We keep getting the same enquiry from hot labs, so let's design it properly: a tracked robot on a cable, with one strong powered arm, that picks up and moves radioactive material where nobody may go in. We'd build about five a year, each to a single customer's order. The operator sits at a console with up to 180 m of cable between him and the robot. He steers by what he sees, so he needs two camera views that he can turn, and a light. Ordinary electronics don't last in there. The supply on site is 115 V AC.

The hand has to lift 73 kg. I'd like that load to hold right out to 1.5 m from the robot's turning centre, straight ahead and up to a quarter turn to either side. It should grip things up to 110 mm thick, and raise a load 700 mm straight up without changing its reach. It must swap between a gripping hand and a lifting hook by itself, inside the cell. If the power or the cable fails, whatever it holds has to stay where it is. It should also be able to drag a 200 kg steel casing over a concrete floor.

At floor level the gaps between equipment are 850 mm wide. The doorways are 2 m high, and it can lower its arm to go through them. The goods lift takes 600 kg. After each job it gets wiped down, so keep it closed and easy to clean. Parts and labour should stay under about $90,000 a robot, and I don't want to pay for big tooling before the first one is sold.

# The design

**What the load asks for**

73 kg weighs 716 N. At 1.5 m it is 1.11 m ahead of a front axle that stands 388 mm before the turning centre, so tipping matters as much as arm strength. The 200 kg casing needs about 1,180 N to drag at a friction of 0.6. The operator has only pictures, so one switch should give one simple movement.

**Copper instead of electronics**

Motor drivers on the robot would allow a thin cable, but they would sit in the radiation. I keep every driver, breaker and relay in the console and give each 90 V motor its own pair of cores. The robot carries brushed 90 V gearmotors, switches and a fused terminal board. There are no encoders.

The price is a 24 mm power cable with 48 cores, plus a 12 mm signal cable. A track motor draws 4.5 A through 2.5 mm² cores. Over 180 m and back that is 2.5 Ω, so it loses 11 V of its 90.

**A column for the straight lift**

A longer arm on a fixed shoulder could also cover 700 mm of height, but its reach would change on the way and the operator would have to correct it by eye. A carriage on a vertical column needs one motor.

The column is a 150 mm stainless tube with a 5 mm wall. At full reach the payload puts 716 N × 1.71 m = 1,220 N m on it, about 17 MPa at the thinned ends. With the weight of arm and carriage it is about 2,230 N m (1,430 about the shoulder, and 2,650 N × 0.3 m), or 31 MPa. Three times that at a screw hole is still under half the tube's yield. A Tr24 x 5 screw lifts the carriage. I estimate 2,650 N of weight and 1,500 N of friction in the PTFE-faced liners, against 5,500 N rated. The stops allow 826 mm.

The whole column swings on a 6309 bearing below and a 6018 above.

**Three drives in the shoulder**

With a motor at each joint, the shoulder drive would carry the whole moment: 716 N × 1.41 m = 1,010 N m from the payload alone, and about 1,430 N m with the arm's weight. I put three equal drives side by side in the shoulder. The middle one turns the upper arm, and the outer two work the elbow and wrist through 1:1 chains. The moment then splits into about 420, 370 and 640 N m. The hand also keeps its attitude when the shoulder or elbow moves, which suits steering by eye.

Each drive gives 30 N m × 36/22 × 0.97 × 54 × 0.31 = 797 N m, which I rate at 790. The last factor is the worm's efficiency.

The 12-tooth sprockets have a pitch radius of 49 mm, so 640 N m pulls the wrist chain with 13 kN and 790 N m with 16 kN. Heavy ANSI 80 chain is allowed 18.6 kN. Steel shoes in the cases take up its wear.

**Holding without power**

Planetary gears with brakes would waste less power, but every brake needs cores in the cable. Single-start worms and trapezoidal screws hold by friction. The main worms have a lead angle of 4.8° and stay put above a friction of about 0.08. Only the tracks, the camera booms and the wrist's roll, which has spur gears alone, need brakes.

**Wrist and hand**

Beyond the pitch axis, a side pivot gives 720 N m against about 480 needed. Then come 150 mm of extension and endless roll. The grip screw pulls a rod that closes two parallel jaws. Each presses with about 970 N at the least favourable opening, so at a friction of 0.4 they hold 2 × 970 × 0.4 = 776 N, a little more than the payload. That friction is still to be tested. That margin is too thin, so drive and levers must hold twice the payload, 716 / 0.4 = 1,790 N a jaw, and will weigh more. The jaws are hardened and serrated, and open to 130 mm.

For the swap, both hands use a quarter-turn bayonet with a spring plunger. Two holders on the front wall each have a peg that lifts the plunger and a fork that stops the hand turning, so the wrist's own roll releases it. A powered coupling would need another motor and more cores.

**A vehicle for 850 mm gaps**

The deck is 770 mm wide and the belts run inside that width. Each track motor gives 70 N m, and a 13:30 chain raises it to about 150 at the rear wheel. At 104 mm radius that is 1,440 N a side, or 2,880 N in all, which leaves 1,700 N for rolling and the trailing cable after the casing's drag.

The hull is welded from laser-cut and folded steel, low down where weight helps. Most of the housings above the deck are aluminium, for the goods lift and for stability.

**Five a year, to order**

Castings would suit the housings, but patterns for so many shapes would have to be paid for before the first sale. I mill them from plate and block, and cut flat covers by laser. This asks for pocket corners that a cutter can reach, and for few set-ups.

The cost aim also settles the drives. Swing, shoulder, elbow and wrist pitch share one worm, wheel and motor, and the side pivot uses the same motor with another shaft. Worms and spur gears are hardened 42CrMo4. Motors, worm wheels, bearings, chains, belts, cameras and their pan-and-tilt heads are bought.

**Cables and views**

A flat cable runs through the hollow pivot shafts to the wrist, with a slack turn at each pivot, so none hangs outside the arm. A loop feeds the carriage. The power cable pulls on a woven grip at the hull's rear eye, not on its plug. The signal cable hangs in coils from a rear jib.

Two booms on the carriage carry a camera each, on heads that pan and tilt; one also has the lamp. Boom swing is powered. Boom height is clamped by hand before the robot goes in, which saves four motors and their cores.

**Assembly and service**

The hull gets its track drives, wheels and belts first. Foot and deck follow, then spindle, column and carriage. The shoulder, the forearm and the stages of the wrist are built aside as units and screwed on. Chain screws are reached from the cases' edges. The belts are tensioned by nuts on the front wall, and the front axles are then clamped through hatches in the floor.

**Check against the brief**

- 73 kg at 1.5 m: missed. At three quarters of the tipping load I estimate 73 kg out to 1.45 m within 60° of straight ahead, and to 1.35 m at 90°. Beyond that it is 60 and 50 kg. Ballast low in the hull must make up the rest, within the 90 kg that the goods lift leaves; how much has to be worked out. No sensor guards this, so the operator keeps to a chart. A load-moment switch must stop every drive except the carriage's descent, with a key at the console to bring the arm back; its place and setting have to be worked out.
- Reach: met, 1.71 m.
- Quarter turn to either side: met, 90°, but beyond 30° only with the camera boom on that side swung forward.
- Grip 110 mm: met, 130 mm.
- Straight lift 700 mm: to be worked out. The stops allow 826 mm, but a cover over the lift screw takes some of that when it folds. If less than 700 mm is left, the column must grow, for which the doorway has 270 mm to spare. At the very bottom the shoulder clears the swing motor's cable plug by only about 1 mm, and when swung the carriage may brush that cable, so the last 10 mm aren't for work.
- Dragging 200 kg: to be tested. The motors have the pull for the casing, but the cable's drag has still to be worked out: the copper in 180 m alone weighs 110 kg, which takes 650 N at a friction of 0.6. The belts must also find enough grip for the casing and the trailing cable together. If pull or grip falls short, the chain ratio or the ballast must change.
- 850 mm gap: met at floor level, 770 mm. Higher up, the camera heads take about 840 mm with both booms fully forward.
- 2 m doorway: met, 1,727 mm with the carriage and arm down.
- 600 kg goods lift: to be weighed. I estimate 440 kg and allow for up to about 510 before ballast. The enclosures and the heavier hand must share the last 90 kg with the ballast.
- 115 V and 180 m of cable: met by calculation, with the voltage loss above. The console that makes the 90 V is still to be designed.
- Two views and a light: met, but boom height can't be changed from the console.
- Hand swap: to be tested. It is done by eye at creep speed.
- Holding without power: to be tested. The worms are the least certain, as they need a friction of about 0.08. Any drive that creeps must get a spring-applied brake, and the cable the cores for it. The extension's screw is a Tr12 x 2, which needs only about 0.06. A Tr12 x 3 would move half as fast again, but would need about 0.09.
- Radiation: to be tested. PTFE in the sliding bearings and the flat cable ages early, so both need inspection. The buyer must also tell us the dose. If PTFE can't stand it, graphited bronze liners and polyimide-insulated cores must replace it, and the lift's friction be reckoned again. The cameras are the one place where electronics remain on board.
- Wiping down: missed. The arm and its drives are covered, but the hand's links are open, the lift screw and its gears are open behind the column, and the hull draws air through a grille and vents. Felt wipers and the outside camera leads must be changed or cleaned separately, and the hand taken off and washed. The lift screw and its gears must be enclosed and the hull sealed, without fan or filter, with stroke and motor heat worked out anew.
- Cost: not costed. Milled housings, shared drives and hand-set booms serve it. Parts and labour must be priced against the $90,000 before release.

One more trade-off: the arm's chains reach their working limit at 18.6 kN × 0.049 m = 911 N m. Clutches that slip at 1,200 N m would put about 24 kN on them. I set those of the elbow and the wrist to slip at 850 N m, where the chains see about 17 kN. That leaves only 60 N m above the 790 rated, so the setting needs care. The shoulder's clutch still slips at 1,500 N m. Where that drive pushes the upper arm against the forearm, the elbow's chain sees about 31 kN, so this clutch must be set to 850 N m too. The shoulder carries only about 420.

The model that follows doesn't have the ballast, the moment switch, the stronger grip, the enclosures or the shoulder's lower clutch setting yet. The first four have still to be worked out, and all five hold up its release.

design.py (build123d, millimetres) builds the pieces and their assembly, and ends with product, the parts list, where each made piece names the folder of its shop programs. Its other words: bodies: what moves as one, the first standing still; joins: how the copies of a body hold; joints: a tree, each at 0 in the pose drawn; stops: copies that meet at the end of a range; loops: pins that close a linkage; couples: gears, screws, belts and cables; rolls: how it runs on the floor; cables: drawn only; order: each copy with the way it comes from, and how far; show: about six seconds of the product at work; along: threaded on before the wire is fixed; yearly: how many are made in a year; spec: the ratings, loads, sizes and flows of such a product; drives: what moves each axis; tools: tool points with their payload; tolerances: datums, sizes and fits that matter, by piece. Part 1 of 7:

FILE: design.py
"""Tethered tracked manipulator for radioactive work."""

import math
from collections import defaultdict
from contextlib import contextmanager
from functools import cache

from build123d import *


# ---------------------------------------------------------------- sizes
# The origin is on the floor under the column, and the robot faces -y.
# Arm pieces lie with x along the link and z outward along the pivot, from the arm's middle.


def polar(radius, angle, centre=(0, 0)):
    return centre[0] + radius * math.cos(math.radians(angle)), centre[1] + radius * math.sin(math.radians(angle))


def ring_of(diameter, count, first=0, centre=(0, 0)):
    return [polar(diameter / 2, first + 360 * k / count, centre) for k in range(count)]


def grid(us, vs):
    return [(u, v) for u in us for v in vs]


def both(size):
    return -size, size


def lead_angle(module, worm):
    """Of a worm of one start, with that normal module and pitch diameter."""
    return math.degrees(math.asin(module / worm))


def worm_lead(module, worm):
    return math.pi * module / math.cos(math.radians(lead_angle(module, worm)))


def worm_centres(module, worm, teeth):
    return round((worm + teeth * worm_lead(module, worm) / math.pi) / 2, 1)


# Every screw and nut is set with medium thread lock. The ball bearings are sealed; O-rings and gaskets under the covers are left out
PITCH = {3: 0.5, 4: 0.7, 5: 0.8, 6: 1, 8: 1.25, 10: 1.5, 12: 1.75, 14: 1, 15: 1, 16: 2, 20: 1.5, 32: 1.5}
CLEARANCE = {3: 3.4, 4: 4.5, 5: 5.5, 6: 6.6, 8: 9, 10: 11, 12: 13.5, 16: 17.5}
COUNTERBORE = {6: 11, 8: 15}
PORT, LARGE_PORT = 20, 32  # M20 x 1.5 for glands and plugs, M32 x 1.5 for the carriage cable's gland
RUN = 0.05  # running fit, off the shaft
SLIP = 0.03  # register
PRESS = 0.02
LEAD_IN = 0.5
EDGE_BREAK = 0.3  # on cut edges that a hand meets: the programs chamfer large pieces, and small ones are tumbled
CENTRE_HOLE = 3.5  # depth
TOOTH_FLANK = 33  # half the angle of a sprocket's gap

# Hull
HULL_HALF_W, HULL_HALF_L, HULL_FLOOR, HULL_BEVEL = 290, 450, 85, 28
TUB_T, TUB_BEND, PLATE_T = 5, 6, 10
DECK_Z, DECK_T, DECK_FRONT, DECK_REAR, HALF_WIDTH = 320, 8, -460, 470, 385
HULL_TOP, TUB_HALF_W = DECK_Z - DECK_T, HULL_HALF_W - PLATE_T
TUB_LINE = [(-HULL_HALF_L, HULL_TOP), (-HULL_HALF_L, HULL_FLOOR + HULL_BEVEL), (HULL_BEVEL - HULL_HALF_L, HULL_FLOOR),
            (HULL_HALF_L - HULL_BEVEL, HULL_FLOOR), (HULL_HALF_L, HULL_FLOOR + HULL_BEVEL), (HULL_HALF_L, HULL_TOP)]
BULKHEAD_X, BULKHEAD_FRONT, BULKHEAD_REAR = 110, -400, 410
SIDE_SCREWS_Y, BULKHEAD_SCREWS_Y = (-420, -210, 0, 210, 420), (-370, -150, 70, 330)
DECK_SCREWS = grid(both(HULL_HALF_W - PLATE_T / 2), SIDE_SCREWS_Y) + grid(both(BULKHEAD_X + PLATE_T / 2), BULKHEAD_SCREWS_Y)
DECK_CABLE_WAYS, CABLE_WAY = grid(both(200), [230]), 30
VENT_HATCHES, FRONT_HATCHES = grid((-200, 0, 200), [240]), grid(both(200), [-320])  # in the floor, for the track drives, the fan and the front axles' screws
HATCH_D, HATCH_PLATE, HATCH_SCREWS = 130, (150, 190, 3), grid(both(55), both(82))

# Running gear; centres are (y, z)
BELT_W, BELT_T, BELT_RIB, BELT_PITCH, BELT_X = 76, 8, 3, 12.7, 304
LUG, LUG_PITCH, LUG_GROOVE = (16, 11, 26, 16), 50.5, (18, 12)  # on the belt's back (wide, high, long at root and tip), in grooves of all wheels and rollers
DRIVE_PINS, DRIVE_PIN = ring_of(192, 13), (8, 40)  # across the rear wheel's groove; they drive the lugs
WHEEL_X, WHEEL_W, WHEEL_FLANGE, FLANGE_RISE = 299, 86, 4, 4
FRONT_RIM, REAR_RIM, ROLLER_D, WHEEL_WEB = 264, 204, 84, 14
FRONT_AXLE, REAR_AXLE = (-388, FRONT_RIM / 2 + BELT_T), (368, 189)
ROLLERS = [(y, ROLLER_D / 2 + BELT_T) for y in (-135, 0, 235)]
FRONT_HUB, REAR_HUB = (13, 58), (4, 64)  # hub faces, from the wheel's inner side
HUB_CAP_SCREWS = ring_of(68, 6)
AXLE_D, AXLE_SEAT, SLIDER_D, SLIDER_T, TAKE_UP = 30, 25, 80, 24, 16
AXLE_HEX, AXLE_CORNERS = 25, 28.5  # sprocket and rear wheel are pressed on hexagons: 300 N m put 100 MPa on the one and 50 on the other
SLIDER_SCREWS, END_PLATE_SCREWS = grid([0], both(28)), ring_of(14, 3, 60)  # the slider's are tightened through the floor's hatch, once the jack stud has set the belt
JACK_X, JACK_FLAT, JACK_L = TUB_HALF_W - SLIDER_T / 2, 36, 90
TRACK_MOTOR, TRACK_MOTOR_D, TRACK_SHAFT = (126.5, 185), 110, 19
TRACK_MOTOR_SCREWS, CAN_SCREWS = ring_of(85, 4, 45), ring_of(171, 4, 45)
PILLOW_SCREWS, PILLOW_T, PILLOW_H = grid([0], both(45.25)), 12, 33.5  # SBLF 206
TRACK_CHAIN = dict(pitch=12.7, roller=8.51, tooth=7, plate=11.8, width=14)  # ISO 606 08B
TRACK_TEETH, SPROCKET_X, SPROCKET_W = (13, 30), 74, 32
GUARD_BLOCK, GUARD_SCREWS = (-30, 172), grid(both(26), [0])
GUARD_HALF, GUARD_L, GUARD_COVER_SCREWS = (40, 37), 78, grid(both(28), (14, 68))
PIN_JOURNAL, PIN_SHANK, ROLLER_BUSH = 25, 20, (25, 30, 20)  # of the rollers' pins (M20 x 1.5)
HULL_EARTH = 180, 280  # in the left bulkhead

# Front wall; places are (x, z)
GRILLE, GRILLE_D, GRILLE_SCREWS, FAN_SCREWS = (-166, 211), 146, [polar(65, angle) for angle in range(150, 391, 60)], grid(both(41.25), both(41.25))
FAN_T, FAN_HOLE = 25.5, 88
EYE, EYE_PLATE, EYE_SCREWS, EYE_SHANK = (-4, 158), (84, 80, 10), grid(both(28), both(27)), 27  # DIN 580 M16
HOLDERS_X, HOLDER_Y, HOLDER_Z = (-185, 100), -525, 282
HOLDER_BLOCK, HOLDER_BLOCK_X, HOLDER_BLOCK_Z = (30, 60), (-15, 78), 10
HOLDER_SCREWS, FORK_Z, FORK_T, UPRIGHT_X = grid((-72, -48), both(14)), (345, 412), 10, 60
HOOK_BODY_D, HOOK_NECK_D, HOOK_NECK_L, HOOK_ROD, HOOK_DROP, HOOK_BEND, HOOK_TURN = 84, 64, 55, 20, 62, 32, 145
HOOK_PILOT = 72, 8  # wider than the fork's mouth, so the hand must be lifted to leave
HOOK_FACE, HOOK_FLAT, HOOK_NOTCH = 74, 22, (35, 67.5)  # the socket's floor; the flat by which the holder keeps the hand from turning
ANVIL_T, ANVIL_SCREWS, ANVIL_TURN, ANVIL_RELIEF = 40, grid(both(26), [0]), 20, 2.7
HOOK_OFFSET, HOOK_SHANK, PISTON_L, ANVIL_BUFFER = 8, 30, 50, (-12, 0)
CRADLE_SINK, CRADLE_LEAD, PEG = 5, 2.5, 4
FORK_REACH, FORK_THROAT, FORK_FLARE = -44, -22, 9  # the mouths open so much to each side; a hand goes in with 9 or more to spare in height

# Rear box
BOX_FRONT, BOX_T, BOX_BEND, BOX_TOP, END_T, END_CORNER = 150, 4, 4, 600, 3, 4
LID_T, LID_BEND, LID_LIP = 3, 3, 32
BOX_LINE = [(BOX_FRONT, BOX_TOP - 4), (BOX_FRONT, DECK_Z), (DECK_REAR, DECK_Z), (DECK_REAR, BOX_TOP - 20)]
LID_LINE = [(DECK_REAR + LID_T + 0.6, BOX_TOP - LID_LIP), (DECK_REAR + LID_T + 0.6, BOX_TOP + LID_T),
            (BOX_FRONT - LID_T, BOX_TOP + LID_T), (BOX_FRONT - LID_T, BOX_TOP - LID_LIP)]
BOX_SCREWS = grid((-340, 0, 340), (190, 430))
BOX_ANGLES, BOX_ANGLE, ANGLE_HOLE = both(296), (24, 34, 2), 22  # on the deck, against the front wall: x; wide, long, thick; from the corner to each hole
DECK_CLIP, DECK_CLIP_SCREW = (136, 5), (13, 0)  # for the foot's cable
RAIL_D, RAIL_HALF, RAIL_Z, LID_SCREWS = 8, HALF_WIDTH - 10, 576, grid((-300, -100, 100, 300), [587])
OUTLETS, OUTLET_SCREWS = [(-118, 497), (112, 497)], grid(both(50), [-24])
FUSE_HOLDER, BOX_GLAND, REAR_GLAND = (107, 432), (107, 369), (130, 520)
TETHER, SIGNALS = (-160, 440), (-250, 440)  # the sockets of the power tether and of the coiled one
EARTH_STUD = (-38.5, 380)  # in the rear wall
SOCKETS = {"Tether socket": (TETHER, 44, 24), "Signal socket": (SIGNALS, 32, 17.5)}  # place, shell, half pitch of the screws; neither takes the other's plug
ANCHOR, STOCKING_SLOPE = (-200, EYE[1]), 15  # the eye in the hull's rear wall by which the power tether is dragged
TETHER_D, STOCKING, STOCKING_WIRE, STOCKING_LOOP = 24, (160, 460), 6, 14  # its woven grip: ends of the sleeve from the eye, and radius of the loop
BOARD, BOARD_HOLE, BOARD_AT, SPACER_H, SPACER_STUD = (290, 110, 2.4), 4.3, (0, 310), 15, 3.5
BOARD_SCREWS = grid((-138, 0, 138), both(48))
TERMINALS_OUT = {"right track": -110, "fan": -77, "right outlet": -51, "left outlet": -25, "foot": 30, "fuse": 62, "left track": 110}  # x, along the front edge
TERMINAL_Y, TERMINAL_PITCH = 48, 7.5
TERMINALS_IN = {"right track": TERMINALS_OUT["right track"] - TERMINAL_PITCH / 2, "mains": TERMINALS_OUT["right outlet"], "swing": TERMINALS_OUT["foot"] + 1.5 * TERMINAL_PITCH,
                "left track": TERMINALS_OUT["left track"] - TERMINAL_PITCH / 2}

# Cable post
POST, POST_D, POST_WALL, POST_FOOT, POST_TOP = (35, 500), 50, 3, 200, 1470
SOCKET_Z, SOCKET_SCREWS = (190, 300), grid(both(32), (210, 280))
SLEEVE_D, SLEEVE_Z, SLEEVE_FLAT, SLEEVE_SCREW_Z = 57, (1348, 1550), 17, 1390
JIB_D, JIB_L, JIB_Z, JIB_DROOP, JIB_HEADING = 45, 535, 1514, 4, 78
JIB_WALL, JIB_MITRE = 2, 35
TIP_D, TIP_LAP, TIP_BEND, TIP_ANGLE, TIP_L = 20, 70, 40, 72, 80
POST_CABLES, TIES_Z = [(14, 32, 9), (-18, 34, 6), (-34.4, 2, 1.5)], (950, 1150)  # x, y and radius of each, about the post
STALK_D, STALK_Z, STALK_BEND, STALK_REACH = 6, (1300, 1538), 45, 78

# Worm drive, the same for swing, shoulder, elbow and wrist pitch
WORM_MODULE, WORM_D, WHEEL_TEETH, WHEEL_FACE, WORM_THREAD = 3, 36, 54, 28, 60
HOB_OVERSIZE = 1.3  # the wheel's throat is a little wider than the worm, so that they bear in the middle
WORM_CENTRES = worm_centres(WORM_MODULE, WORM_D, WHEEL_TEETH)
WORM_WALL, WORM_SHOULDER, WORM_BEARING = 100, 80, (20, 47, 15.25)  # two tapered roller bearings 30204, face to face and packed with grease
WORM_SHIM, WORM_SEAL, WORM_SEAL_Z = (37, 47, 0.75), (20, 26, 4), -2  # DIN 988, chosen for an end play of 0.03 to 0.08; the lip seal in each cap
GEAR_AT, GEAR_FACE, GEAR_SEAT, SPUR_MODULE, BACKLASH = 106, 14, 18, 2, 0.2
WORM_CAP_SCREWS, MOTOR_SCREWS = ring_of(56, 4, 45), ring_of(48, 4, 45)
WHEEL_BORE, WHEEL_SCREWS, HEX_BAR, HEX_CORNERS, HUB_END, CLUTCH_SEAT = 100, ring_of(124, 6), 50, 58, 43, 30
MOTOR_D, MOTOR_L, MOTOR_NOSE, MOTOR_FACE = 70, 170, (60, 14), 92
PIVOT_TEETH, SWING_TEETH, LIFT_TEETH = (22, 36), (38, 62), (39, 43)  # motor's gear, driven gear

# Foot and column
SIDE_COVER_END = -28
FOOT_HALF, FOOT_FRONT, FOOT_SEAT, FOOT_TOP, FOOT_FLOOR = WORM_WALL, -135, 475, 487, 372
NOSE_X, NOSE_WALL, NOSE_FRONT, NOSE_R, COVER_FRONT, SIDE_COVER_T = -20, 18, -420, 95, -300, 26
SWING_Z = 412
FOOT_BEARING = 45, 100, 25  # 6309, at the spindle's lower end
SPINDLE_BEARING_Z = FOOT_TOP - 26, 345  # undersides of the 6018 and the 6309
FOOT_LEDGE, COVER_LIP = 88, (126, 2)  # bore; bore and thickness: the 6309 stands on the ledge, and the lip holds the 6018 down
SWING_WORM, SWING_MOTOR = (-WORM_CENTRES, SWING_Z), (-WORM_CENTRES - SPUR_MODULE * sum(SWING_TEETH) / 2, SWING_Z)
FOOT_BOLTS, NOSE_BOLTS = grid(both(80), (-110, 80)), [(40, -400), (40, -160), (85, -230)]
LIMIT_SCREWS, LIMIT_TANG = grid(both(26), [0]), (4, 12, 6)  # the swing's limit switch, under the deck; its tang: thick, wide, long
# The switch ends the swing short of the cable post, and of the rear, where a load would tip the robot. Its inner cams act unless
# the boom that nears the post stands BOOM_FORWARD or more ahead, which a cam in that boom's motor reports
SWING_LIMITS, BOOM_FORWARD = (30, 90), 40
FOOT_COVER_SCREWS, NOSE_COVER_SCREWS = grid(both(84), (-50, 84)), grid((15, 80), [-280])
SIDE_STUDS, SIDE_SCREWS = [(-388, 404), (-324, 440), (-278, 392)], [(-290, 331), (-262, 331), (-150, 338), (-42, 338), (-40, 458)]
SWING_CAN, SWING_CAN_D, SWING_CAN_L, SWING_CAN_SINK = (-222, 407), 160, 98, 46
SWING_CAN_SCREWS, CLUTCH_CAN_SCREWS = ring_of(140, 4, 45), ring_of(87, 3, 90)
NOSE_CABLE_WAY = (-268, 407)
SWING_CAN_PORTS, TOOL_SOCKET = ((68, 80), (50, 150)), (-350, 400)  # ports: along the can, angle from the rear over the top
COLUMN_D, COLUMN_WALL, COLUMN_FOOT, COLUMN_HEAD, HEIGHT = 150, 5, 497, 1635, 1727
COLUMN_GROUND = COLUMN_D - 0.2  # it runs in the carriage's liners
TUBE_TOP = COLUMN_HEAD - 6  # the plug's flange lies on it
COLUMN_SEAT, SEATS_Z = 140.8, ((COLUMN_FOOT, 577), (1591, TUBE_TOP))  # ground in the ends of the tube
PLUG_D, PLUG_BORE, HANGER_T, HANGER_PILOT = COLUMN_SEAT - 2 * RUN, 100, 12, 3
HANGER_RIB = 44, 30  # wide, and high with the plate: the lift's 6500 N bend it with 60 MPa
HANGER_SCREWS, HANGER_SINK = ring_of(120, 6), 50  # through cap and hanger into the plug
COLUMN_SCREWS_Z, COLUMN_SINK = (517, 557, 1610), 0.4
KEY_W, KEY_T, KEY_Z, KEY_PITCH, KEY_RELIEF = 20, 12, (505, COLUMN_HEAD - 0.5), 140, (16, 0.5)  # the key sits on the tube on both edges of a relief
KEY_SEAT = math.sqrt(COLUMN_GROUND ** 2 - KEY_RELIEF[0] ** 2) / 2
KEY_SCREWS, KEY_DOWELS = grid([0], range(590, 1600, KEY_PITCH)), grid([0], range(590 + KEY_PITCH // 2, 1600, KEY_PITCH))  # the dowels carry the swing's torque
LIFT_SCREW, LIFT_SCREW_D, LIFT_LEAD, LIFT_SCREW_END = (0, 135), 24, 5, 680  # Tr24 x 5

# Carriage
CARRIAGE_HALF, CARRIAGE_SIDE, CARRIAGE_FRONT = 108, 12, -88
TOP_BLOCK_Z, LOW_BLOCK_Z = (1000, 1050), (750, 790)
BUSH_OD, BUSH_L, BUSH_FLANGE, BUSH_SCREWS = 162, 40, (186, 6), ring_of(174, 4, 45)
LINER_T, WIPER = 1.5, (160, 3)  # PTFE in the bushes; a felt ring (diameter, thickness) in their flanges
CARRIAGE_SCREWS = {"top": grid((-62, -8), [1025]) + [(112, 1025)], "low": grid((-62, -8), [770])}
LIFT_MOTOR, LIFT_MOTOR_SCREWS = polar(SPUR_MODULE * sum(LIFT_TEETH) / 2, 40, LIFT_SCREW), ring_of(72, 4)
LIFT_GEAR_Z, NUT_BEARING = 980, (35, 62, 14)  # two 7007, back to back
NUT_D = NUT_BEARING[0]
JUNCTION, JUNCTION_SIZE, JUNCTION_SCREWS, CARRIAGE_CABLE_WAY = (-86, 172), (90, 120, 150), [(-6, -38), (28, 10)], (-90, 88)  # behind the column
# Its cord grips: face, place on that face, diameter and length
GRIPS = {"feed": ("+y", (0, 115), 34, 25), "lift": ("+y", (30, 62), 15, 15), "left boom motor": ("+y", (8, 20), 20, 18), "left boom": ("+y", (-22, 62), 20, 18),
         "right boom motor": ("-x", (-20, 110), 20, 18), "right boom": ("-x", (20, 25), 20, 18), "arm": ("-y", (-4, 28), 24, 6), "earth": ("+x", (33, 12), 8, 4)}
CARRIAGE_EARTH = -15, 205
CLEAT, CLEAT_SCREWS, CARRIAGE_CLEATS, LID_CLEAT = (24, 40, 22), grid([0], both(12)), grid(both(96), [-67]), (15, 185)
FLANGE_SCREWS = grid(both(90), (764, 1022))

# Shoulder; u runs to the rear and v upward from the shoulder's axis
SHOULDER, SHOULDER_R, SHOULDER_REAR, DRIVE_PITCH = (-300, 898), WORM_WALL, 200, 77
DRIVES_X = (-DRIVE_PITCH, 0, DRIVE_PITCH)
FLANGE_WAY_X, FLANGE_WAY_Z = DRIVE_PITCH / 2, 948
MOTOR_U = WORM_CENTRES + SPUR_MODULE * sum(PIVOT_TEETH) / 2
MOTOR_STEP, MOTOR_RELIEF = MOTOR_U - MOTOR_NOSE[0] / 2 - 0.5, 4.5
SHOULDER_TRAVEL = 120  # each way from level; there a lug on the middle wheel's hub meets the stop bar, with the elbow 4 short of the column
STOP_BAR, STOP_BAR_D, STOP_FLAT = (38, 61.5), 24, 52  # (x, u), and u of its flat: the clutch's 1500 N m put 25 kN on it
STOP_LUG = 55, 66.5  # where the lug lies on that flat, along v
END_SCREWS = [polar(93, angle) for angle in (90, 150, 210, 270)] + grid((30, 62), both(90))
HOUSING_SCREWS, END_EDGE_SCREWS = grid((-90, -35, 35, 90), [90]), grid([113.5], both(90))  # (x, v)
END_GROOVE, END_GROOVES_V, END_GROOVE_ROOM = (48, 7, 4), both(90), 0.5  # long, wide, deep: the ends' tongues lie in them and take the worms' thrust
FLOOR_DOWELS, FLOOR_DOWEL = grid(both(25), [-(MOTOR_FACE + SHOULDER_R) / 2]), (4, 16)  # (x, v): they hold the rear edge of the housing's floor in the flange
PAN_SCREWS, PAN_FRONT, PAN_DEPTH = grid((-85, 0, 85), [48]), 38, 28  # (x, u)

# Arm
# ANSI 80 in its heavy, through-hardened form, allowed 18.6 kN: the wrist's pulls 12.9 kN with the payload and 16.1 at the rated torque
ARM_CHAIN = dict(pitch=25.4, roller=15.88, tooth=14.6, plate=24.1, width=32.6)
ARM_TEETH, ARM_SPROCKET_W, SLEEVE_HEX, SLEEVE_OD = 12, ARM_CHAIN["tooth"], 60, 70
UPPER_ARM, FOREARM = (pitches * ARM_CHAIN["pitch"] - 1 for pitches in (12, 13))  # the shoes take up the rest
UPPER_ARM_DROOP, FOREARM_LEAN, YAW_LEAN = 25, 18, 15.5
LINK_R, CHAIN_ROOM_R, CHAIN_WAIST, COVER_T, CAP_T, COVER_SCREW_R = 69, 62.2, 59.5, 3, 4, 65.5
UPPER_Z, FORK_CASE_Z = (131.5, 184), (75, 123.5)  # inner and outer face of each case
UPPER_FLOOR, FORK_FLOOR, HUB_SEAT, FORK_SPIGOT = 166, 89, 174, 12
UPPER_SPROCKET, FORK_SPROCKET = ((low + high - ARM_SPROCKET_W) / 2 for low, high in ((UPPER_Z[0], UPPER_FLOOR), (FORK_FLOOR, FORK_CASE_Z[1])))
SHAFT_D, SHAFT_BORE, SQUARE, PIVOT_BUSH = 45, 19, 34, (45, 51, 22)
THRUST_WASHER, SEAL_RING = (45.2, 58, 2), (116, 134, 2.5)  # at each end of an elbow sleeve; felt, squeezed between fork and upper arm
STUB_BEARING = 70, 110, 13  # 16014: it stands 25 kN, and the wrist's chain puts 16 kN on it
HUB_SCREWS, BARREL_SCREWS, BARREL_BORE, BARREL_WAY = ring_of(88, 6, 30), ring_of(94, 6, 30), 78, 34
CAP_D, CAP_SCREWS, WRIST_BOSS = 130, [(11, 11), (-11, -11)], (120, 5)
BOSS_PILOT = 60, 1  # diameter and height: it centres the boss in the fork's cover
UPPER_COVER_SCREWS = grid((92, 152, 212), both(COVER_SCREW_R))
FORK_COVER_SCREWS = grid((80, 200, 270), both(COVER_SCREW_R)) + [(-COVER_SCREW_R, 0), (FOREARM + COVER_SCREW_R, 0)]
SHOE, SHOE_RAMP, SHOE_PEG = (60, 34, 8), (5.5, 10), (8, 5)  # ramp: height at the end, angle; peg: diameter, length
CHAIN_SAG, SHOE_TRAVEL = 12, (-10, 2)  # the shoes press a new chain in so far; 10 more take up 0.5 % of wear
ADJUSTER_X, ADJUSTER_L, FORK_CABLE_WAY, CABLE_SLOT = 5 * ARM_CHAIN["pitch"], 20, (48, 0), 8
SHOE_FLAT = SHOE[0] - 2 * (SHOE[2] - SHOE_RAMP[0]) / math.tan(math.radians(SHOE_RAMP[1]))

# Pitch member, about the wrist's pitch axis
MEMBER_HALF, MEMBER_DEEP, MEMBER_Z, MEMBER_SPLIT, MEMBER_ROOM = 72, 55, (-90, 50), 24, 50
TONGUE_HALF, YAW_Z, TAIL_L, TAIL_COVER_T = 32, 168, 47, 8
YAW_MODULE, YAW_WORM_D, YAW_TEETH, YAW_FACE, YAW_THREAD = 2.5, 28, 44, 26, 46
MEMBER_WALL, MEMBER_ROOF = MEMBER_DEEP - 8, MEMBER_Z[1] - 8  # the motor's room reaches so far; its cover lies on the side walls, and the lid on the tongue
SEAT_RELIEF = 0.3  # the cover stands clear of lid and tail, so that each has one seat
TONGUE_SCREWS = [polar(66.5, angle, (0, YAW_Z)) for angle in range(0, 181, 45)] + grid(both(66), [72])
LID_DOWELS, TAIL_SCREWS = grid(both(63.5), (58, 137)), grid(both(61), (-42, 22))
MEMBER_COVER_SCREWS = grid(both(56), (-76, 36))  # between the motor's room and the hubs
# A steel hub in each side wall takes the stub's square; two dowels and its boss pass 1000 N m on to the wall with 90 MPa
PITCH_HUB, PITCH_HUB_BOSS, PITCH_HUB_T = (39, -62, 36), 60, 10  # the flange: half width, lower and upper edge
PITCH_HUB_SCREWS, PITCH_HUB_DOWELS = grid(both(29), both(25)), grid(both(27), [-50])

# Side pivot's drive, about its axis: s runs along the worm and t toward the wheel. It leans, so that the motor lies in the middle of the member
YAW_TILT, YAW_WORM_T = 7.5, -worm_centres(YAW_MODULE, YAW_WORM_D, YAW_TEETH)
BEVEL_MODULE, BEVEL_TEETH, BEVEL_FACE, BEVEL_APEX = 2, (16, 28), 11, 30
YAW_BEARING, YAW_SEATS, YAW_WASHER = (20, 42, 15), (-37, 52), (30, 42, 2.5)  # 32004 X stands 27 kN, and the worm's thrust is 15.8 kN when the clutch slips; their inner faces
YAW_FRAME_ENDS = YAW_SEATS[0] - YAW_BEARING[2] - YAW_WASHER[2], YAW_SEATS[1] + YAW_BEARING[2] + YAW_WASHER[2]
YAW_FRAME_TOP, YAW_FRAME_FLOOR, YAW_MOTOR_T, YAW_MOTOR_SHAFT, YAW_KEY = -43, -99.5, -135, (15, 28), 25
YAW_CABLE_WAY = -16, 4.5 - MEMBER_SPLIT

# Wrist and hand, along the hand's axis from the side pivot
CHEEK_HALF, CHEEK_Y, CHEEK_END, WRIST_DRIVE_Y = 35, (34, 101), -110, 66
BASE_Z, BASE_FLOOR, BASE_RIM, HOUSING_TOP, WRIST_BORE = (74, 120), 86, 90, 286, 110
CHEEK_COVER_SCREWS = grid([0], (-48, 45))
CHEEK_ROOM = 44, 140  # diameter and depth, for the roll motor with its brake
CHEEK_SCREWS_IN, CHEEK_SCREWS_OUT = grid(both(22), [41]), grid(both(24), [90])
WRIST_MOTOR_SCREWS, WRIST_SCREWS, WRIST_DOWELS = ring_of(35, 4, 45), grid(both(49), both(41)), grid(both(62), [0])
WRIST_CAP_SCREWS, WRIST_CAP_DOWELS = WRIST_SCREWS + grid(both(61.5), [0]), [(60, 18), (-60, -18)]
WRIST_CAP_TOP, WRIST_BOSS_TOP, WRIST_BUSH, TUBE_WIPER = 296, 308, (80, 15), 3  # the bush's outside and length, and the wiper's length
TUBE_D, TUBE_Z, EXTENDED, EXTENSION = 75, (136, 366), 45, 150
YOKE_D, YOKE_Z, YOKE_BEARING, YOKE_BEARINGS_Z = 107, (135.5, 170), (70, 90, 10), (144, 159)  # the hand rolls in two 61814
YOKE_PAD, YOKE_EAR_Z, EXTENSION_THREAD = (66, 10), 153, 20  # the PTFE pads' half angle and length; the nut's outer thread (M20 x 1.5)
ROLL_MODULE, ROLL_TEETH, ROLL_GEAR_Z, EXTEND_LEAD = 1.5, (18, 70), (170.5, 180.5), 2  # Tr12 x 2, which holds by a friction of 0.06
PINION_BUSH, PINION_TOP_BUSH, SCREW_TOP_BUSH = (18, 22, 12), (12, 16, 8), (8, 12, 8)
SLIP_RING_SCREWS, GRIP_PLATE_Z = grid(both(49), [0]), (244, 256)
GRIP_GROOVE = 63, GRIP_PLATE_Z[0] - 2.15, GRIP_PLATE_Z[0]  # DIN 472 60x2: the circlip backs the plate when the screw pushes the hand open
TANG, TANG_SLOT, PILOT = 4, 6.5, (8, 14)  # the small motors' shafts: a tang drives, and a pilot (diameter, length) centres
SMALL_SHAFTS = {"roll": 16, "screw": 13}
THRUST_BEARING, THRUST_WALL, SCREW_NUT = (15, 28, 4), (8, 12), (25, 5)  # AXK 1528 with washers, on each side of a wall so far from the motor; lock nut KM2

# Both hands go on the tube's nose by a quarter turn: two cross pins pass its flats and run into a groove, and a spring plunger locks them there
NOSE_BORE, NOSE_Z, SOCKET_DEPTH, HAND_PLAY = 40, 335, 12, 0.2
SPIGOT_LEAD, SOCKET_LEAD, LIP_RAMP = 3, 1.5, 1  # chamfers of spigot and nose, which find each other within 6; of socket and tube; under the tube's lip
BAYONET_D, BAYONET_Z, BAYONET_FLATS, BAYONET_PIN, BAYONET_PLAY = 66.4, (355.5, 362), 64, (5, 40), 0.3
BAYONET_SPOT, BAYONET_SPOT_W = BAYONET_PIN[1] / 2 + 0.5, 6.4  # the flats on which the pins' drill starts: from the hand's axis, and wide
LOCK, LOCK_PIN, LOCK_BODY = (0, 28), (5, 4.5), (8, 20)  # the plunger's place; diameter and length of its pin and of its body
COLLAR_D, COLLAR_TOP, NECK_HALF, SPIGOT_Z = 88, 371, 25, 345
PALM_Z, PALM_HALF, PALM_DEEP, FINGER_SLOT = (390, 413), 81, 17, 12
PIVOT_Z, CRANK_X, LINK_X, FINGER_LINK, LINK_W, FINGER_PIN = 404, 50, 72, 60, 15, 6
FINGER_LEAN, JAW_FACE, JAW_L = 13, 9.5, 80
SERRATION, JAW_VEE = (3, 1.2), 3  # pitch and depth of the grooves across a jaw; depth of the one along it
LEVER_L, LEVER_RISE = 64, 10.5  # the cranks' levers lie level at half the stroke
ROD_SQUARE, ROD_L, ROD_TONGUE, ROD_PIN, ROD_GUIDE_TOP = 18, 98, (12, 15, 7.5), 5, 362  # tongue: thick, below and above the pin
GRIP_LEAD, GRIP_NUT, GRIP_FLANGE = 1.5, (14, 14), (35, 3)  # Tr8 x 1.5; the nut's outer thread (M14 x 1) and length
BUFFER, BUFFER_PROUD, BUFFERS = (6, 5), 2.5, grid(both(13), [0])  # rubber; they end the opening of each hand
OPEN_Z = SPIGOT_Z - BUFFER_PROUD
GRIP_SCREW_END = OPEN_Z - GRIP_FLANGE[1] + GRIP_LEAD  # one turn further the screw has left the nut, and the buffers press that back on when it reverses

# Camera booms and heads
BOOM_AXIS, BOOM_Z, EAR_GAP, EAR_T, EAR_HALF = (210, 45), 988, 58, 14, 40
BRACKET_SCREWS, BOOM_MOTOR_SCREWS = grid(both(24), both(36)), grid(both(31), both(31))
BOOM_ROOT, BOOM_LINK, BOOM_END, BOOM_R, BOOM_T, CHEEK_T, END_R = 90, 347, 235, 62, 44, 10, 39
CHEEK_L, END_L, END_PORT_X = 165, 285, 205
BOOM_DROOP, STOP_R, STOP_PIN = (-5, 58), 26, 8
BOOM_WEB, CLIP_AXIS = 5, 8
BOOM_CHEEK_SCREWS, BOOM_DOWELS = grid((106, 146), both(22)), grid((102, 142), [0])
HEAD_PLATE, HEAD_PLATE_SCREWS, HEAD_SCREWS = (190, 8), grid((-48, 30), both(20)), ring_of(140, 4, 45)
TILT_Z, CRADLE_TOP, TRAY_T, CAMERA_X, LAMP_X = 214, 102, 8, 64, 105
TRAY_SCREWS, CAMERA_SCREWS, CAMERA_AXIS = grid(both(18), (-70, -10, 50)), grid([0], both(55)), 67
BOOM_POSE = {1: dict(swing=38, droop=54, pan=-38, tilt=44), -1: dict(swing=16, droop=1, pan=16, tilt=43)}  # by side

# ---------------------------------------------------------------- features

AXES = {"x": Vector(1, 0, 0), "y": Vector(0, 1, 0), "z": Vector(0, 0, 1)}
ORIGIN = [Location()]


def frame(origin, z_dir, x_dir=None):
    z_dir = Vector(z_dir).normalized()
    return Location(Plane(origin, x_dir=x_dir or ((0, 1, 0) if abs(z_dir.X) > 0.9 else Vector(1, 0, 0) - z_dir * z_dir.X), z_dir=z_dir))


def spots(normal, level, points=((0, 0),), centre=(0, 0)):
    """Places on the face that looks along normal ("+x" to "-z"); points give the other two coordinates, in order."""
    k = "xyz".index(normal[1])
    moved = [[u + centre[0], v + centre[1]] for u, v in points]
    return [frame((*p[:k], level, *p[k:]), AXES[normal[1]] * (1 if normal[0] == "+" else -1)) for p in moved]


def radial(radius, z, angles):
    return [frame((*polar(radius, a), z), (*polar(1, a), 0), (0, 0, 1)) for a in angles]


def outline(*corners):
    """A sketch through corners (u, v), or (u, v, radius) where the corner is rounded."""
    ends = []
    for k, corner in enumerate(corners):
        here = Vector(corner[:2])
        back, on = ((Vector(corners[(k + step) % len(corners)][:2]) - here).normalized() for step in (-1, 1))
        radius, half = corner[2] if len(corner) > 2 else 0, math.acos(back.dot(on)) / 2
        reach = radius / math.tan(half)
        ends.append((here + back * reach, radius and here + (back + on).normalized() * (radius / math.sin(half) - radius), here + on * reach))
    with BuildSketch(mode=Mode.PRIVATE) as sketch:
        with BuildLine():
            for (start, middle, end), after in zip(ends, ends[1:] + ends[:1]):
                if middle:
                    ThreePointArc(start, middle, end)
                if (after[0] - end).length > 1e-6:
                    Line(end, after[0])
        make_face()
    return sketch.sketch


def rectangle(u0, u1, v0, v1, radius=0):
    return outline((u0, v0, radius), (u1, v0, radius), (u1, v1, radius), (u0, v1, radius))


def slot(u0, u1, radius, v=0):
    return rectangle(u0 - radius, u1 + radius, v - radius, v + radius, radius)


def discs(diameter, centres=((0, 0),)):
    with BuildSketch(mode=Mode.PRIVATE) as sketch:
        with Locations(*centres):
            Circle(diameter / 2)
    return sketch.sketch


def polygon(sides, across_flats):
    return outline(*ring_of(across_flats / math.cos(math.pi / sides), sides, 45 if sides == 4 else 0))


def mirrored(*corners):
    """Corners on the side u > 0, followed by their mirror images."""
    return outline(*corners, *[(-c[0], *c[1:]) for c in reversed(corners)])


def pad(axis, start, end, sketch, mode=Mode.ADD):
    """Extrudes a sketch along an axis; the sketch's u and v are the other two coordinates, in order."""
    plane = {"x": Plane.YZ.offset(start), "y": Plane.XZ.offset(-start), "z": Plane.XY.offset(start)}[axis]
    extrude(plane * sketch, amount=end - start, dir=AXES[axis], mode=mode)


def pocket(axis, start, end, sketch):
    pad(axis, start, end, sketch, Mode.SUBTRACT)


def trim(axis, sketch):
    pad(axis, -2000, 2000, sketch, Mode.INTERSECT)


def broken(profile):
    """The corners (radius, z) of a profile of (diameter, z), or (diameter, z, chamfer)."""
    corners, out = [Vector(p[0] / 2, p[1]) for p in profile], []
    for k, p in enumerate(profile):
        beside = (corners[k - 1], corners[(k + 1) % len(corners)]) if len(p) > 2 else ()
        out += [corners[k] + (other - corners[k]).normalized() * p[2] for other in beside] or [corners[k]]
    return [(round(p.X, 4), round(p.Y, 4)) for p in out]


def turned(profile, places=ORIGIN, mode=Mode.ADD):
    """Revolves a profile about z, at each place."""
    with BuildPart(mode=Mode.PRIVATE) as body:
        with BuildSketch(Plane.XZ):
            Polygon(*broken(profile), align=None)
        revolve(axis=Axis.Z)
    with Locations(*places):
        add(body.part, mode=mode)


def centred(end, inward):
    """The corners of a centre hole of 60 degrees, from the axis out to the end face."""
    return [(0, end + inward * CENTRE_HOLE), (round(2 * CENTRE_HOLE * math.tan(math.radians(30)), 2), end)]


def rod(diameter, start, end, edge=0):
    corner = (edge,) * bool(edge)
    return [(0, start), (diameter, start, *corner), (diameter, end, *corner), (0, end)]


def sleeve(bore, outside, start, end, edge=0):
    corner = (edge,) * bool(edge)
    return [(bore, start, *corner), (outside, start, *corner), (outside, end, *corner), (bore, end, *corner)]


def hole(places, *steps):
    """Cuts a hole of (diameter, depth) steps at each place."""
    turned([(0, 0), *[(d, -depth) for d, depth in steps], *[(0, -steps[-1][1])] * bool(steps[-1][0])], places, Mode.SUBTRACT)


def drilled(places, diameter, depth):
    hole(places, (diameter, 0), (diameter, depth))


def bored(places, diameter, depth):
    hole(places, (diameter + 2 * LEAD_IN, 0), (diameter, LEAD_IN), (diameter, depth))


def cleared(places, size, depth):
    drilled(places, CLEARANCE[size], depth)


def tapped_through(places, size, depth):
    drilled(places, size, depth)


def tapped(places, size, depth):
    core, end = round(size - PITCH[size] + 0.01, 1), depth + 3 * PITCH[size]
    hole(places, (size, 0), (size, depth), (core, depth), (core, end), (0, end + 0.3 * core))


def countersunk(places, size, depth, sink=0):
    top = 2.24 * size + 2 * sink
    hole(places, (top, 0), (CLEARANCE[size], (top - CLEARANCE[size]) / 2), (CLEARANCE[size], depth))


def counterbored(places, size, depth, sink):
    hole(places, (COUNTERBORE[size], 0), (COUNTERBORE[size], sink), (CLEARANCE[size], sink), (CLEARANCE[size], depth))


def chamfered(places, diameter, size):
    """Leads into a round hole or recess."""
    hole(places, (diameter + 2 * size, 0), (diameter, size))


def tapered(places, diameter, size):
    """Leads onto the end of a round spigot."""
    turned([(diameter - 2 * size, 0), (diameter + 2 * size, 0), (diameter + 2 * size, -2 * size)], places, Mode.SUBTRACT)


def grooved(place, length, depth, count=1, pitch=0):
    """Cuts grooves of 90 degrees along the place's x, side by side toward its y."""
    for k in range(count):
        extrude(place * Plane.YZ.offset(-length / 2).location * outline((k * pitch, -depth), (k * pitch + depth, 0), (k * pitch - depth, 0)), amount=length,
                dir=(place * Pos(1, 0, 0)).position - place.position, mode=Mode.SUBTRACT)


def flats(sides, across_flats, start, end):
    pocket("z", start, end, discs(2 * across_flats) - polygon(sides, across_flats))


# Parallel keys to DIN 6885, by shaft: width, height, depth in the shaft, depth in the hub
KEYS = {15: (5, 5, 3, 2.3), 18: (6, 6, 3.5, 2.8), 19: (6, 6, 3.5, 2.8), 20: (6, 6, 3.5, 2.8)}


def keyway(shaft, start, end):
    pocket("z", start, end, rectangle(0, shaft / 2 + KEYS[shaft][3], *both(KEYS[shaft][0] / 2)))


def key_shape(shaft, middle, length, mode):
    width, height, deep, _ = KEYS[shaft]
    pad("x", shaft / 2 - deep, shaft / 2 - deep + height, rectangle(*both(width / 2), middle - length / 2, middle + length / 2, width / 2), mode)


def folded(line, thickness, radius):
    """The section of a sheet whose outer face runs along line; it bends to the left."""
    points = [Vector(p) for p in line]
    ways = [(b - a).normalized() for a, b in zip(points, points[1:])]
    lefts = [Vector(-w.Y, w.X) for w in ways]
    inner = [p + (a + b) * (thickness / (1 + a.dot(b))) for p, a, b in zip(points, lefts[:1] + lefts, lefts + lefts[-1:])]
    rounded = lambda side, r: [(p.X, p.Y, r * (0 < k < len(side) - 1)) for k, p in enumerate(side)]
    return outline(*rounded(points, radius + thickness), *reversed(rounded(inner, radius)))


def gear_outline(module, teeth, helix=0):
    """Involute teeth of 20 degrees, the first on +x."""
    lean = math.cos(math.radians(helix))
    pitch_r, pressure = module * teeth / 2 / lean, math.atan(math.tan(math.radians(20)) / lean)
    base, tip, root = pitch_r * math.cos(pressure), pitch_r + module, pitch_r - 1.25 * module
    involute = lambda angle: math.tan(angle) - angle
    half = lambda r: math.degrees((math.pi / 2 * module / lean - BACKLASH) / (2 * pitch_r) + involute(pressure) - involute(math.acos(min(base / r, 1))))
    radii, step = [max(base, root) + (tip - max(base, root)) * (k / 4) ** 1.5 for k in range(5)], 360 / teeth
    edges = []
    for k in range(teeth):
        flank = lambda side: [Edge.make_line(polar(root, k * step + side * half(root)), polar(base, k * step + side * half(root)))] if root < base else []
        rise, fall = (Edge.make_spline([Vector(polar(r, k * step + side * half(r))) for r in radii]) for side in (-1, 1))
        land = Edge.make_three_point_arc(*[polar(tip, k * step + side * half(tip)) for side in (-1, 0, 1)])
        floor = Edge.make_three_point_arc(*[polar(root, k * step + a) for a in (half(root), step / 2, step - half(root))])
        edges += [*flank(-1), rise, land, fall, *flank(1), floor]
    return Face(Wire(edges))


def gear_tip(module, teeth, helix=0):
    return module * teeth / math.cos(math.radians(helix)) + 2 * module


def spur_teeth(module, teeth, start, end):
    pocket("z", start, end, Face(Wire.make_circle(gear_tip(module, teeth)), [gear_outline(module, teeth).outer_wire()]))


def gear_bore(diameter, start, end):
    hole(spots("+z", end), (diameter + 2 * LEAD_IN, 0), (diameter, LEAD_IN), (diameter, end - start - LEAD_IN), (diameter + 2 * LEAD_IN, end - start))


def worm_wheel_teeth(module, teeth, worm, face):
    """A throated, right-handed wheel for a worm of one start, centred on z = 0: rim and gaps curve round the worm, a little wider than it, so that the flanks bear in the middle."""
    helix, hob = lead_angle(module, worm), HOB_OVERSIZE * worm / 2
    pitch_r, flank = gear_tip(module, teeth, helix) / 2 - module, math.tan(math.radians(20))
    half = lambda rise: math.pi / 4 * module + BACKLASH + rise * flank + rise ** 2 / (1.4 * pitch_r * flank)
    with BuildSketch(Plane.XZ, mode=Mode.PRIVATE) as rim:
        add(rectangle(0, math.floor(pitch_r + 1.4 * module), *both(face / 2)) - discs(2 * (hob - module), [(pitch_r + hob, 0)]))
    revolve(Plane.XZ * rim.sketch_local, axis=Axis.Z)
    left, right = ([(pitch_r + rise, side * half(rise)) for rise in (-1.25 * module, 0, 2 * module)] for side in (-1, 1))
    section = Face(Wire([Edge.make_three_point_arc(*left), Edge.make_line(left[2], right[2]), Edge.make_three_point_arc(*right), Edge.make_line(right[0], left[0])]))
    about = Axis((pitch_r + hob, 0, 0), (0, 1, 0))
    gap = Rot(-helix, 0, 0) * Solid.revolve(section.rotate(about, -60), 120, about)
    add([Rot(0, 0, (k + 0.5) * 360 / teeth) * gap for k in range(teeth)], mode=Mode.SUBTRACT)


def bevel_teeth(teeth, mate, back, hub):
    """A straight bevel gear under its apex, at the origin, with its first tooth on +x. back: diameter and height of its back face; hub: corners from there toward the front."""
    cone, reach = math.atan(teeth / mate), BEVEL_MODULE * math.hypot(teeth, mate) / 2
    on_cone = lambda along, rise: (along * math.sin(cone) + rise * along / reach * math.cos(cone), rise * along / reach * math.sin(cone) - along * math.cos(cone))
    tip, root, small = BEVEL_MODULE, -1.2 * BEVEL_MODULE, reach - BEVEL_FACE
    rim = [on_cone(*corner) for corner in ((small, 1.2 * root), (small, tip), (reach, tip), (reach, 1.2 * root))]
    turned([*hub, (hub[-1][0], rim[0][1]), *[(2 * r, z) for r, z in rim], back])
    pitch_r, pressure = reach * math.tan(cone), math.radians(20)
    involute = lambda r: math.tan(angle := math.acos(min(pitch_r * math.cos(pressure) / r, 1))) - angle
    half = lambda r: math.degrees((math.pi / 2 * BEVEL_MODULE + BACKLASH) / (2 * pitch_r) + involute(r) - involute(pitch_r))
    left, right = ([Vector(polar(pitch_r + rise, side * half(pitch_r + rise), (-pitch_r, 0))) for rise in (root, 0, 1.3 * tip)] for side in (-1, 1))
    way = Plane((0, 0, 0), x_dir=(math.cos(cone), 0, math.sin(cone)), z_dir=(math.sin(cone), 0, -math.cos(cone)))
    sections = []
    for along in (small - 1, reach + 1):
        a, b = ([way.offset(along).from_local_coords(corner * (along / reach)) for corner in flank] for flank in (left, right))
        sections.append(Wire([Edge.make_three_point_arc(*a), Edge.make_line(a[2], b[2]), Edge.make_three_point_arc(*b[::-1]), Edge.make_line(b[0], a[0])]))
    gap = Solid.make_loft(sections, ruled=True)
    add([Rot(0, 0, (k + 0.5) * 360 / teeth) * gap for k in range(teeth)], mode=Mode.SUBTRACT)


def worm_groove(module, worm):
    """Root radius, width at the root, and lead."""
    lead = worm_lead(module, worm)
    return worm / 2 - 1.25 * module, round(lead / 2 - 2.5 * module * math.tan(math.radians(20)) + BACKLASH, 1), lead


def worm_thread(module, worm, length):
    """Cuts a right-handed groove of 40 degrees that crosses +x at z = 0."""
    root, width, lead = worm_groove(module, worm)
    top = worm / 2 + module + 0.3
    wide = width / 2 + (top - root) * math.tan(math.radians(20))
    section = Plane.XZ * outline((root, -width / 2), (top, -wide), (top, wide), (root, width / 2))
    one_turn = Solid.sweep(section.face(), Wire([Edge.make_helix(lead, lead, worm / 2)]), is_frenet=True)
    count = math.ceil(length / 2 / lead + 0.5)
    for k in range(-count, count):
        add(Pos(0, 0, k * lead) * one_turn, mode=Mode.SUBTRACT)


def sprocket_d(chain, teeth):
    return chain["pitch"] / math.sin(math.pi / teeth)


def sprocket_tip(chain, teeth):
    return round(sprocket_d(chain, teeth) + 0.6 * chain["roller"])


def sprocket_profile(chain, teeth, width, bore):
    hub = math.floor(chain["pitch"] / math.tan(math.pi / teeth) - 1.04 * chain["plate"] - 0.76)  # the most that ISO 606 allows under the plates
    tip = sprocket_tip(chain, teeth)
    low, high = (width - chain["tooth"]) / 2, (width + chain["tooth"]) / 2
    return [(bore, 0), (hub, 0, LEAD_IN), (hub, low), (tip, low), (tip, high), (hub, high), (hub, width, LEAD_IN), (bore, width)]


def sprocket_teeth(chain, teeth, width, first=0):
    seat, pitch_r = chain["roller"] / 2 + 0.15, sprocket_d(chain, teeth) / 2
    root, flank = pitch_r - seat / math.sin(math.radians(TOOTH_FLANK)), 1.7 * chain["roller"]
    gap = outline((root, 0, seat), polar(flank, -TOOTH_FLANK, (root, 0)), polar(flank, TOOTH_FLANK, (root, 0)))
    pocket("z", (width - chain["tooth"]) / 2, (width + chain["tooth"]) / 2, Sketch([Rot(0, 0, first + 360 * k / teeth) * gap.face() for k in range(teeth)]))

def wrap(circles, grow=0):
    """The outline of a band round circles (u, v, radius), taken anticlockwise."""
    ways = []
    for a, b in zip(circles, circles[1:] + circles[:1]):
        ways.append(math.degrees(math.atan2(b[1] - a[1], b[0] - a[0]) - math.acos((a[2] - b[2]) / math.dist(a[:2], b[:2]))))
    with BuildSketch(mode=Mode.PRIVATE) as sketch:
        with BuildLine():
            for k, c in enumerate(circles):
                after, turn = circles[(k + 1) % len(circles)], (ways[k] - ways[k - 1]) % 360
                ThreePointArc(*[polar(c[2] + grow, ways[k - 1] + turn * t, c) for t in (0, 0.5, 1)])
                Line(polar(c[2] + grow, ways[k], c), polar(after[2] + grow, ways[k], after))
        make_face()
    return sketch.sketch


def roller_chain(chain, teeth, centres, sag=0):
    """A chain between sprockets at the origin and on +x, centred on z = 0, its runs pressed in by sag; the rollers in mesh are left out"""
    radii = [sprocket_d(chain, count) / 2 for count in teeth]
    wheels, inside = [(0, 0, radii[0]), (centres, 0, radii[1])], chain["tooth"] / 2 + 0.3
    way, rollers = math.degrees(math.acos((radii[0] - radii[1]) / centres)), []

    def run(side, grow=0):
        start, end = (polar(w[2] + grow, side * way, w) for w in wheels)
        return [start, *[(ADJUSTER_X + u, start[1] - side * sag) for u in both(SHOE_FLAT / 2) if sag], end]

    def band(grow):
        sketch = wrap(wheels, grow)
        for side in (-1, 1) * bool(sag):
            sketch -= outline(*run(side, grow), (centres / 2, side * centres))
        return sketch

    plates = band(chain["plate"] / 2) - band(-chain["plate"] / 2)
    pad("z", inside, chain["width"] / 2, plates)
    pad("z", -chain["width"] / 2, -inside, plates)
    for side in (-1, 1):
        line = Wire.make_polygon(run(side), close=False)
        along = [line.position_at(k * chain["pitch"] / line.length) for k in range(int(centres / chain["pitch"]))]
        rollers += [(p.X, p.Y) for p in along if all(math.dist((p.X, p.Y), w[:2]) > w[2] + chain["roller"] for w in wheels)]
    pad("z", -inside, inside, discs(chain["roller"], rollers))


# ---------------------------------------------------------------- hull and running gear


def holder_screws():
    return [place for x in HOLDERS_X for place in spots("-y", -HULL_HALF_L, HOLDER_SCREWS, (x, HOLDER_Z))]


def eye_places(points=((0, 0),)):
    return spots("-y", -HULL_HALF_L, points, EYE) + spots("+y", HULL_HALF_L, points, ANCHOR)


@cache
def make_hull_tub():
    with BuildPart() as tub:
        pad("x", -TUB_HALF_W, TUB_HALF_W, folded(TUB_LINE, TUB_T, TUB_BEND))
        drilled(spots("-y", -HULL_HALF_L, [GRILLE]), FAN_HOLE, TUB_T)
        tapped_through(spots("-y", -HULL_HALF_L, GRILLE_SCREWS, GRILLE), 5, TUB_T)
        tapped_through(spots("-y", -HULL_HALF_L, FAN_SCREWS, GRILLE), 4, TUB_T)
        cleared(eye_places(EYE_SCREWS) + holder_screws(), 8, TUB_T)
        for hatch in VENT_HATCHES + FRONT_HATCHES:
            drilled(spots("-z", HULL_FLOOR, [hatch]), HATCH_D, TUB_T)
            tapped_through(spots("-z", HULL_FLOOR, HATCH_SCREWS, hatch), 5, TUB_T)
        cleared(eye_places(), 16, TUB_T)
        cleared(spots("-y", -HULL_HALF_L, grid(both(JACK_X), FRONT_AXLE[1:])), 12, TUB_T)
        cleared(spots("+y", HULL_HALF_L, SOCKET_SCREWS, (POST[0], 0)), 8, TUB_T)
    return tub.part


def hatch_plate():
    pad("z", 0, HATCH_PLATE[2], rectangle(*both(HATCH_PLATE[0] / 2), *both(HATCH_PLATE[1] / 2), 10))
    cleared(spots("+z", HATCH_PLATE[2], HATCH_SCREWS), 5, HATCH_PLATE[2])


@cache
def make_belly_cover():
    with BuildPart() as cover:
        hatch_plate()
    return cover.part


@cache
def make_belly_vent():  # the fan's air leaves here, behind the track motors
    with BuildPart() as cover:
        hatch_plate()
        for v in range(-36, 37, 12):
            pocket("z", 0, HATCH_PLATE[2], slot(*both(45), 2, v))
    return cover.part


@cache
def make_hull_side():
    lug = lambda first, last: [(first - 55, HULL_FLOOR, 10), (first - 26, 24, 14), (last + 26, 24, 14), (last + 55, HULL_FLOOR, 10)]
    with BuildPart() as side:
        pad("x", 0, PLATE_T, outline(*TUB_LINE[:3], *lug(ROLLERS[0][0], ROLLERS[1][0]), *lug(ROLLERS[2][0], ROLLERS[2][0]), *TUB_LINE[3:]))
        for rise, size in [(0, AXLE_D + 0.5), *[(v, CLEARANCE[10]) for _, v in SLIDER_SCREWS]]:  # take-up slots
            pocket("x", 0, PLATE_T, slot(FRONT_AXLE[0] - TAKE_UP, FRONT_AXLE[0] + TAKE_UP, size / 2, FRONT_AXLE[1] + rise))
        drilled(spots("+x", PLATE_T, [TRACK_MOTOR]), TRACK_MOTOR_D + 6, PLATE_T)
        cleared(spots("+x", PLATE_T, CAN_SCREWS, TRACK_MOTOR), 6, PLATE_T)
        drilled(spots("+x", PLATE_T, [REAR_AXLE]), AXLE_D + 6, PLATE_T)
        tapped_through(spots("+x", PLATE_T, PILLOW_SCREWS, REAR_AXLE), 10, PLATE_T)
        drilled(spots("+x", PLATE_T, ROLLERS), PIN_SHANK, PLATE_T)
        cleared(spots("+x", PLATE_T, GUARD_SCREWS, GUARD_BLOCK), 10, PLATE_T)
        tapped(spots("+z", HULL_TOP, grid([PLATE_T / 2], SIDE_SCREWS_Y)), 6, 14)
    return side.part


@cache
def make_bulkhead():
    with BuildPart() as wall:
        pad("x", 0, PLATE_T, rectangle(BULKHEAD_FRONT, BULKHEAD_REAR, HULL_FLOOR + TUB_T, HULL_TOP))
        for start, end in ((-372, -170), (-145, 55), (200, 305)):
            pocket("x", 0, PLATE_T, rectangle(start, end, 115, 280, 25))
        drilled(spots("+x", PLATE_T, [TRACK_MOTOR]), 60.5, PLATE_T)
        cleared(spots("+x", PLATE_T, TRACK_MOTOR_SCREWS, TRACK_MOTOR), 8, PLATE_T)
        drilled(spots("+x", PLATE_T, [REAR_AXLE]), AXLE_D + 6, PLATE_T)
        tapped_through(spots("+x", PLATE_T, PILLOW_SCREWS, REAR_AXLE), 10, PLATE_T)
        tapped(spots("+z", HULL_TOP, grid([PLATE_T / 2], BULKHEAD_SCREWS_Y)), 6, 14)
        tapped_through(spots("+x", PLATE_T, [HULL_EARTH]), 4, PLATE_T)
    return wall.part


@cache
def make_deck():
    with BuildPart() as deck:
        pad("z", HULL_TOP, DECK_Z, mirrored((HALF_WIDTH, DECK_FRONT, 10), (HALF_WIDTH, DECK_REAR)))
        countersunk(spots("+z", DECK_Z, DECK_SCREWS), 6, DECK_T)
        cleared(spots("+z", DECK_Z, FOOT_BOLTS + NOSE_BOLTS), 12, DECK_T)
        tapped_through(spots("+z", DECK_Z, BOX_SCREWS), 6, DECK_T)
        tapped_through(spots("+z", DECK_Z, grid(BOX_ANGLES, [BOX_FRONT - ANGLE_HOLE])) + spots("+z", DECK_Z, [DECK_CLIP_SCREW], DECK_CLIP), 5, DECK_T)
        drilled(spots("+z", DECK_Z, DECK_CABLE_WAYS), CABLE_WAY + 10, DECK_T)
        drilled(spots("+z", DECK_Z), 20, DECK_T)
        countersunk(spots("+z", DECK_Z, LIMIT_SCREWS), 5, DECK_T)
    return deck.part


def lug_groove(rim, middle):
    low, high, floor = middle - LUG_GROOVE[0] / 2, middle + LUG_GROOVE[0] / 2, rim - 2 * LUG_GROOVE[1]
    return [(rim, low), (floor, low), (floor, high), (rim, high)]


def wheel_profile(rim, dish, hub, bore):
    flange, inner, outer = rim + 2 * FLANGE_RISE, WHEEL_FLANGE, WHEEL_W - WHEEL_FLANGE
    return [(dish, hub[0]), (dish + 8, 0), (flange, 0, 1), (flange, inner), (rim, inner), *lug_groove(rim, WHEEL_W / 2), (rim, outer), (flange, outer), (flange, WHEEL_W, 1),
            (dish + 8, WHEEL_W), (dish, hub[1]), *bore]


WHEEL_SEAT = 52 - PRESS  # 6205
FRONT_WHEEL = wheel_profile(FRONT_RIM, 164, FRONT_HUB, [(WHEEL_SEAT, FRONT_HUB[1], LEAD_IN), (WHEEL_SEAT, FRONT_HUB[1] - 15), (46, FRONT_HUB[1] - 15),
                                                        (46, FRONT_HUB[0] + 15), (WHEEL_SEAT, FRONT_HUB[0] + 15), (WHEEL_SEAT, FRONT_HUB[0], LEAD_IN)])
REAR_WHEEL = wheel_profile(REAR_RIM, 122, REAR_HUB, [(AXLE_HEX - 1, REAR_HUB[1]), (AXLE_HEX - 1, REAR_HUB[0])])


@cache
def make_front_wheel():
    with BuildPart() as wheel:
        turned(FRONT_WHEEL)
        pocket("z", 0, FRONT_HUB[1] - WHEEL_WEB, discs(FRONT_RIM - 40) - discs(84))
        tapped(spots("+z", FRONT_HUB[1], HUB_CAP_SCREWS), 5, 10)
    return wheel.part


@cache
def make_rear_wheel():
    with BuildPart() as wheel:
        turned(REAR_WHEEL)
        pocket("z", 0, REAR_HUB[1] - WHEEL_WEB, discs(REAR_RIM - 40) - discs(56))
        drilled(spots("-z", 0, DRIVE_PINS), DRIVE_PIN[0] - PRESS, (WHEEL_W + DRIVE_PIN[1]) / 2)
        pocket("z", *REAR_HUB, polygon(6, AXLE_HEX))
    return wheel.part


HUB_CAP = [(46, 0), (82, 0), (82, 5, 1), (54, 5), (50, 14, 1), (0, 14), (0, 11), (40, 11), (46, 8)]


@cache
def make_hub_cap():
    with BuildPart() as cap:
        turned(HUB_CAP)
        countersunk(spots("+z", 5, HUB_CAP_SCREWS), 5, 5)
    return cap.part


FRONT_SEAT = [WHEEL_X + face - TUB_HALF_W for face in FRONT_HUB]
FRONT_AXLE_PROFILE = [(0, -SLIDER_T), (SLIDER_D, -SLIDER_T, 1), (SLIDER_D, 0, 1), (AXLE_D, 0), (AXLE_D, FRONT_SEAT[0]), (AXLE_SEAT, FRONT_SEAT[0]),
                      (AXLE_SEAT, FRONT_SEAT[1] - 0.5, LEAD_IN), (0, FRONT_SEAT[1] - 0.5)]


@cache
def make_front_axle():
    with BuildPart() as axle:
        turned(FRONT_AXLE_PROFILE)
        cleared(spots("-z", -SLIDER_T, SLIDER_SCREWS), 10, SLIDER_T)
        pocket("z", -SLIDER_T, 0, rectangle(-SLIDER_D, -JACK_FLAT, *both(20)))
        tapped(spots("-x", -JACK_FLAT, [(0, -SLIDER_T / 2)]), 12, 18)
        tapped(spots("+z", FRONT_SEAT[1] - 0.5), 8, 18)
    return axle.part


@cache
def make_axle_clamp():  # the hull's side is squeezed between it and the front axle
    with BuildPart() as clamp:
        pad("z", 0, PLATE_T, discs(SLIDER_D))
        drilled(spots("+z", PLATE_T), AXLE_D + 0.5, PLATE_T)
        tapped_through(spots("+z", PLATE_T, SLIDER_SCREWS), 10, PLATE_T)
    return clamp.part


@cache
def make_axle_end_plate():
    with BuildPart() as plate:
        pad("z", 0, 4, discs(36))
        cleared(spots("+z", 4, END_PLATE_SCREWS), 5, 4)
    return plate.part


AXLE_ENDS = SPROCKET_X + 0.5, WHEEL_X + REAR_HUB[1] - 0.5
AXLE_SHOULDERS = SPROCKET_X + SPROCKET_W, WHEEL_X + REAR_HUB[0]
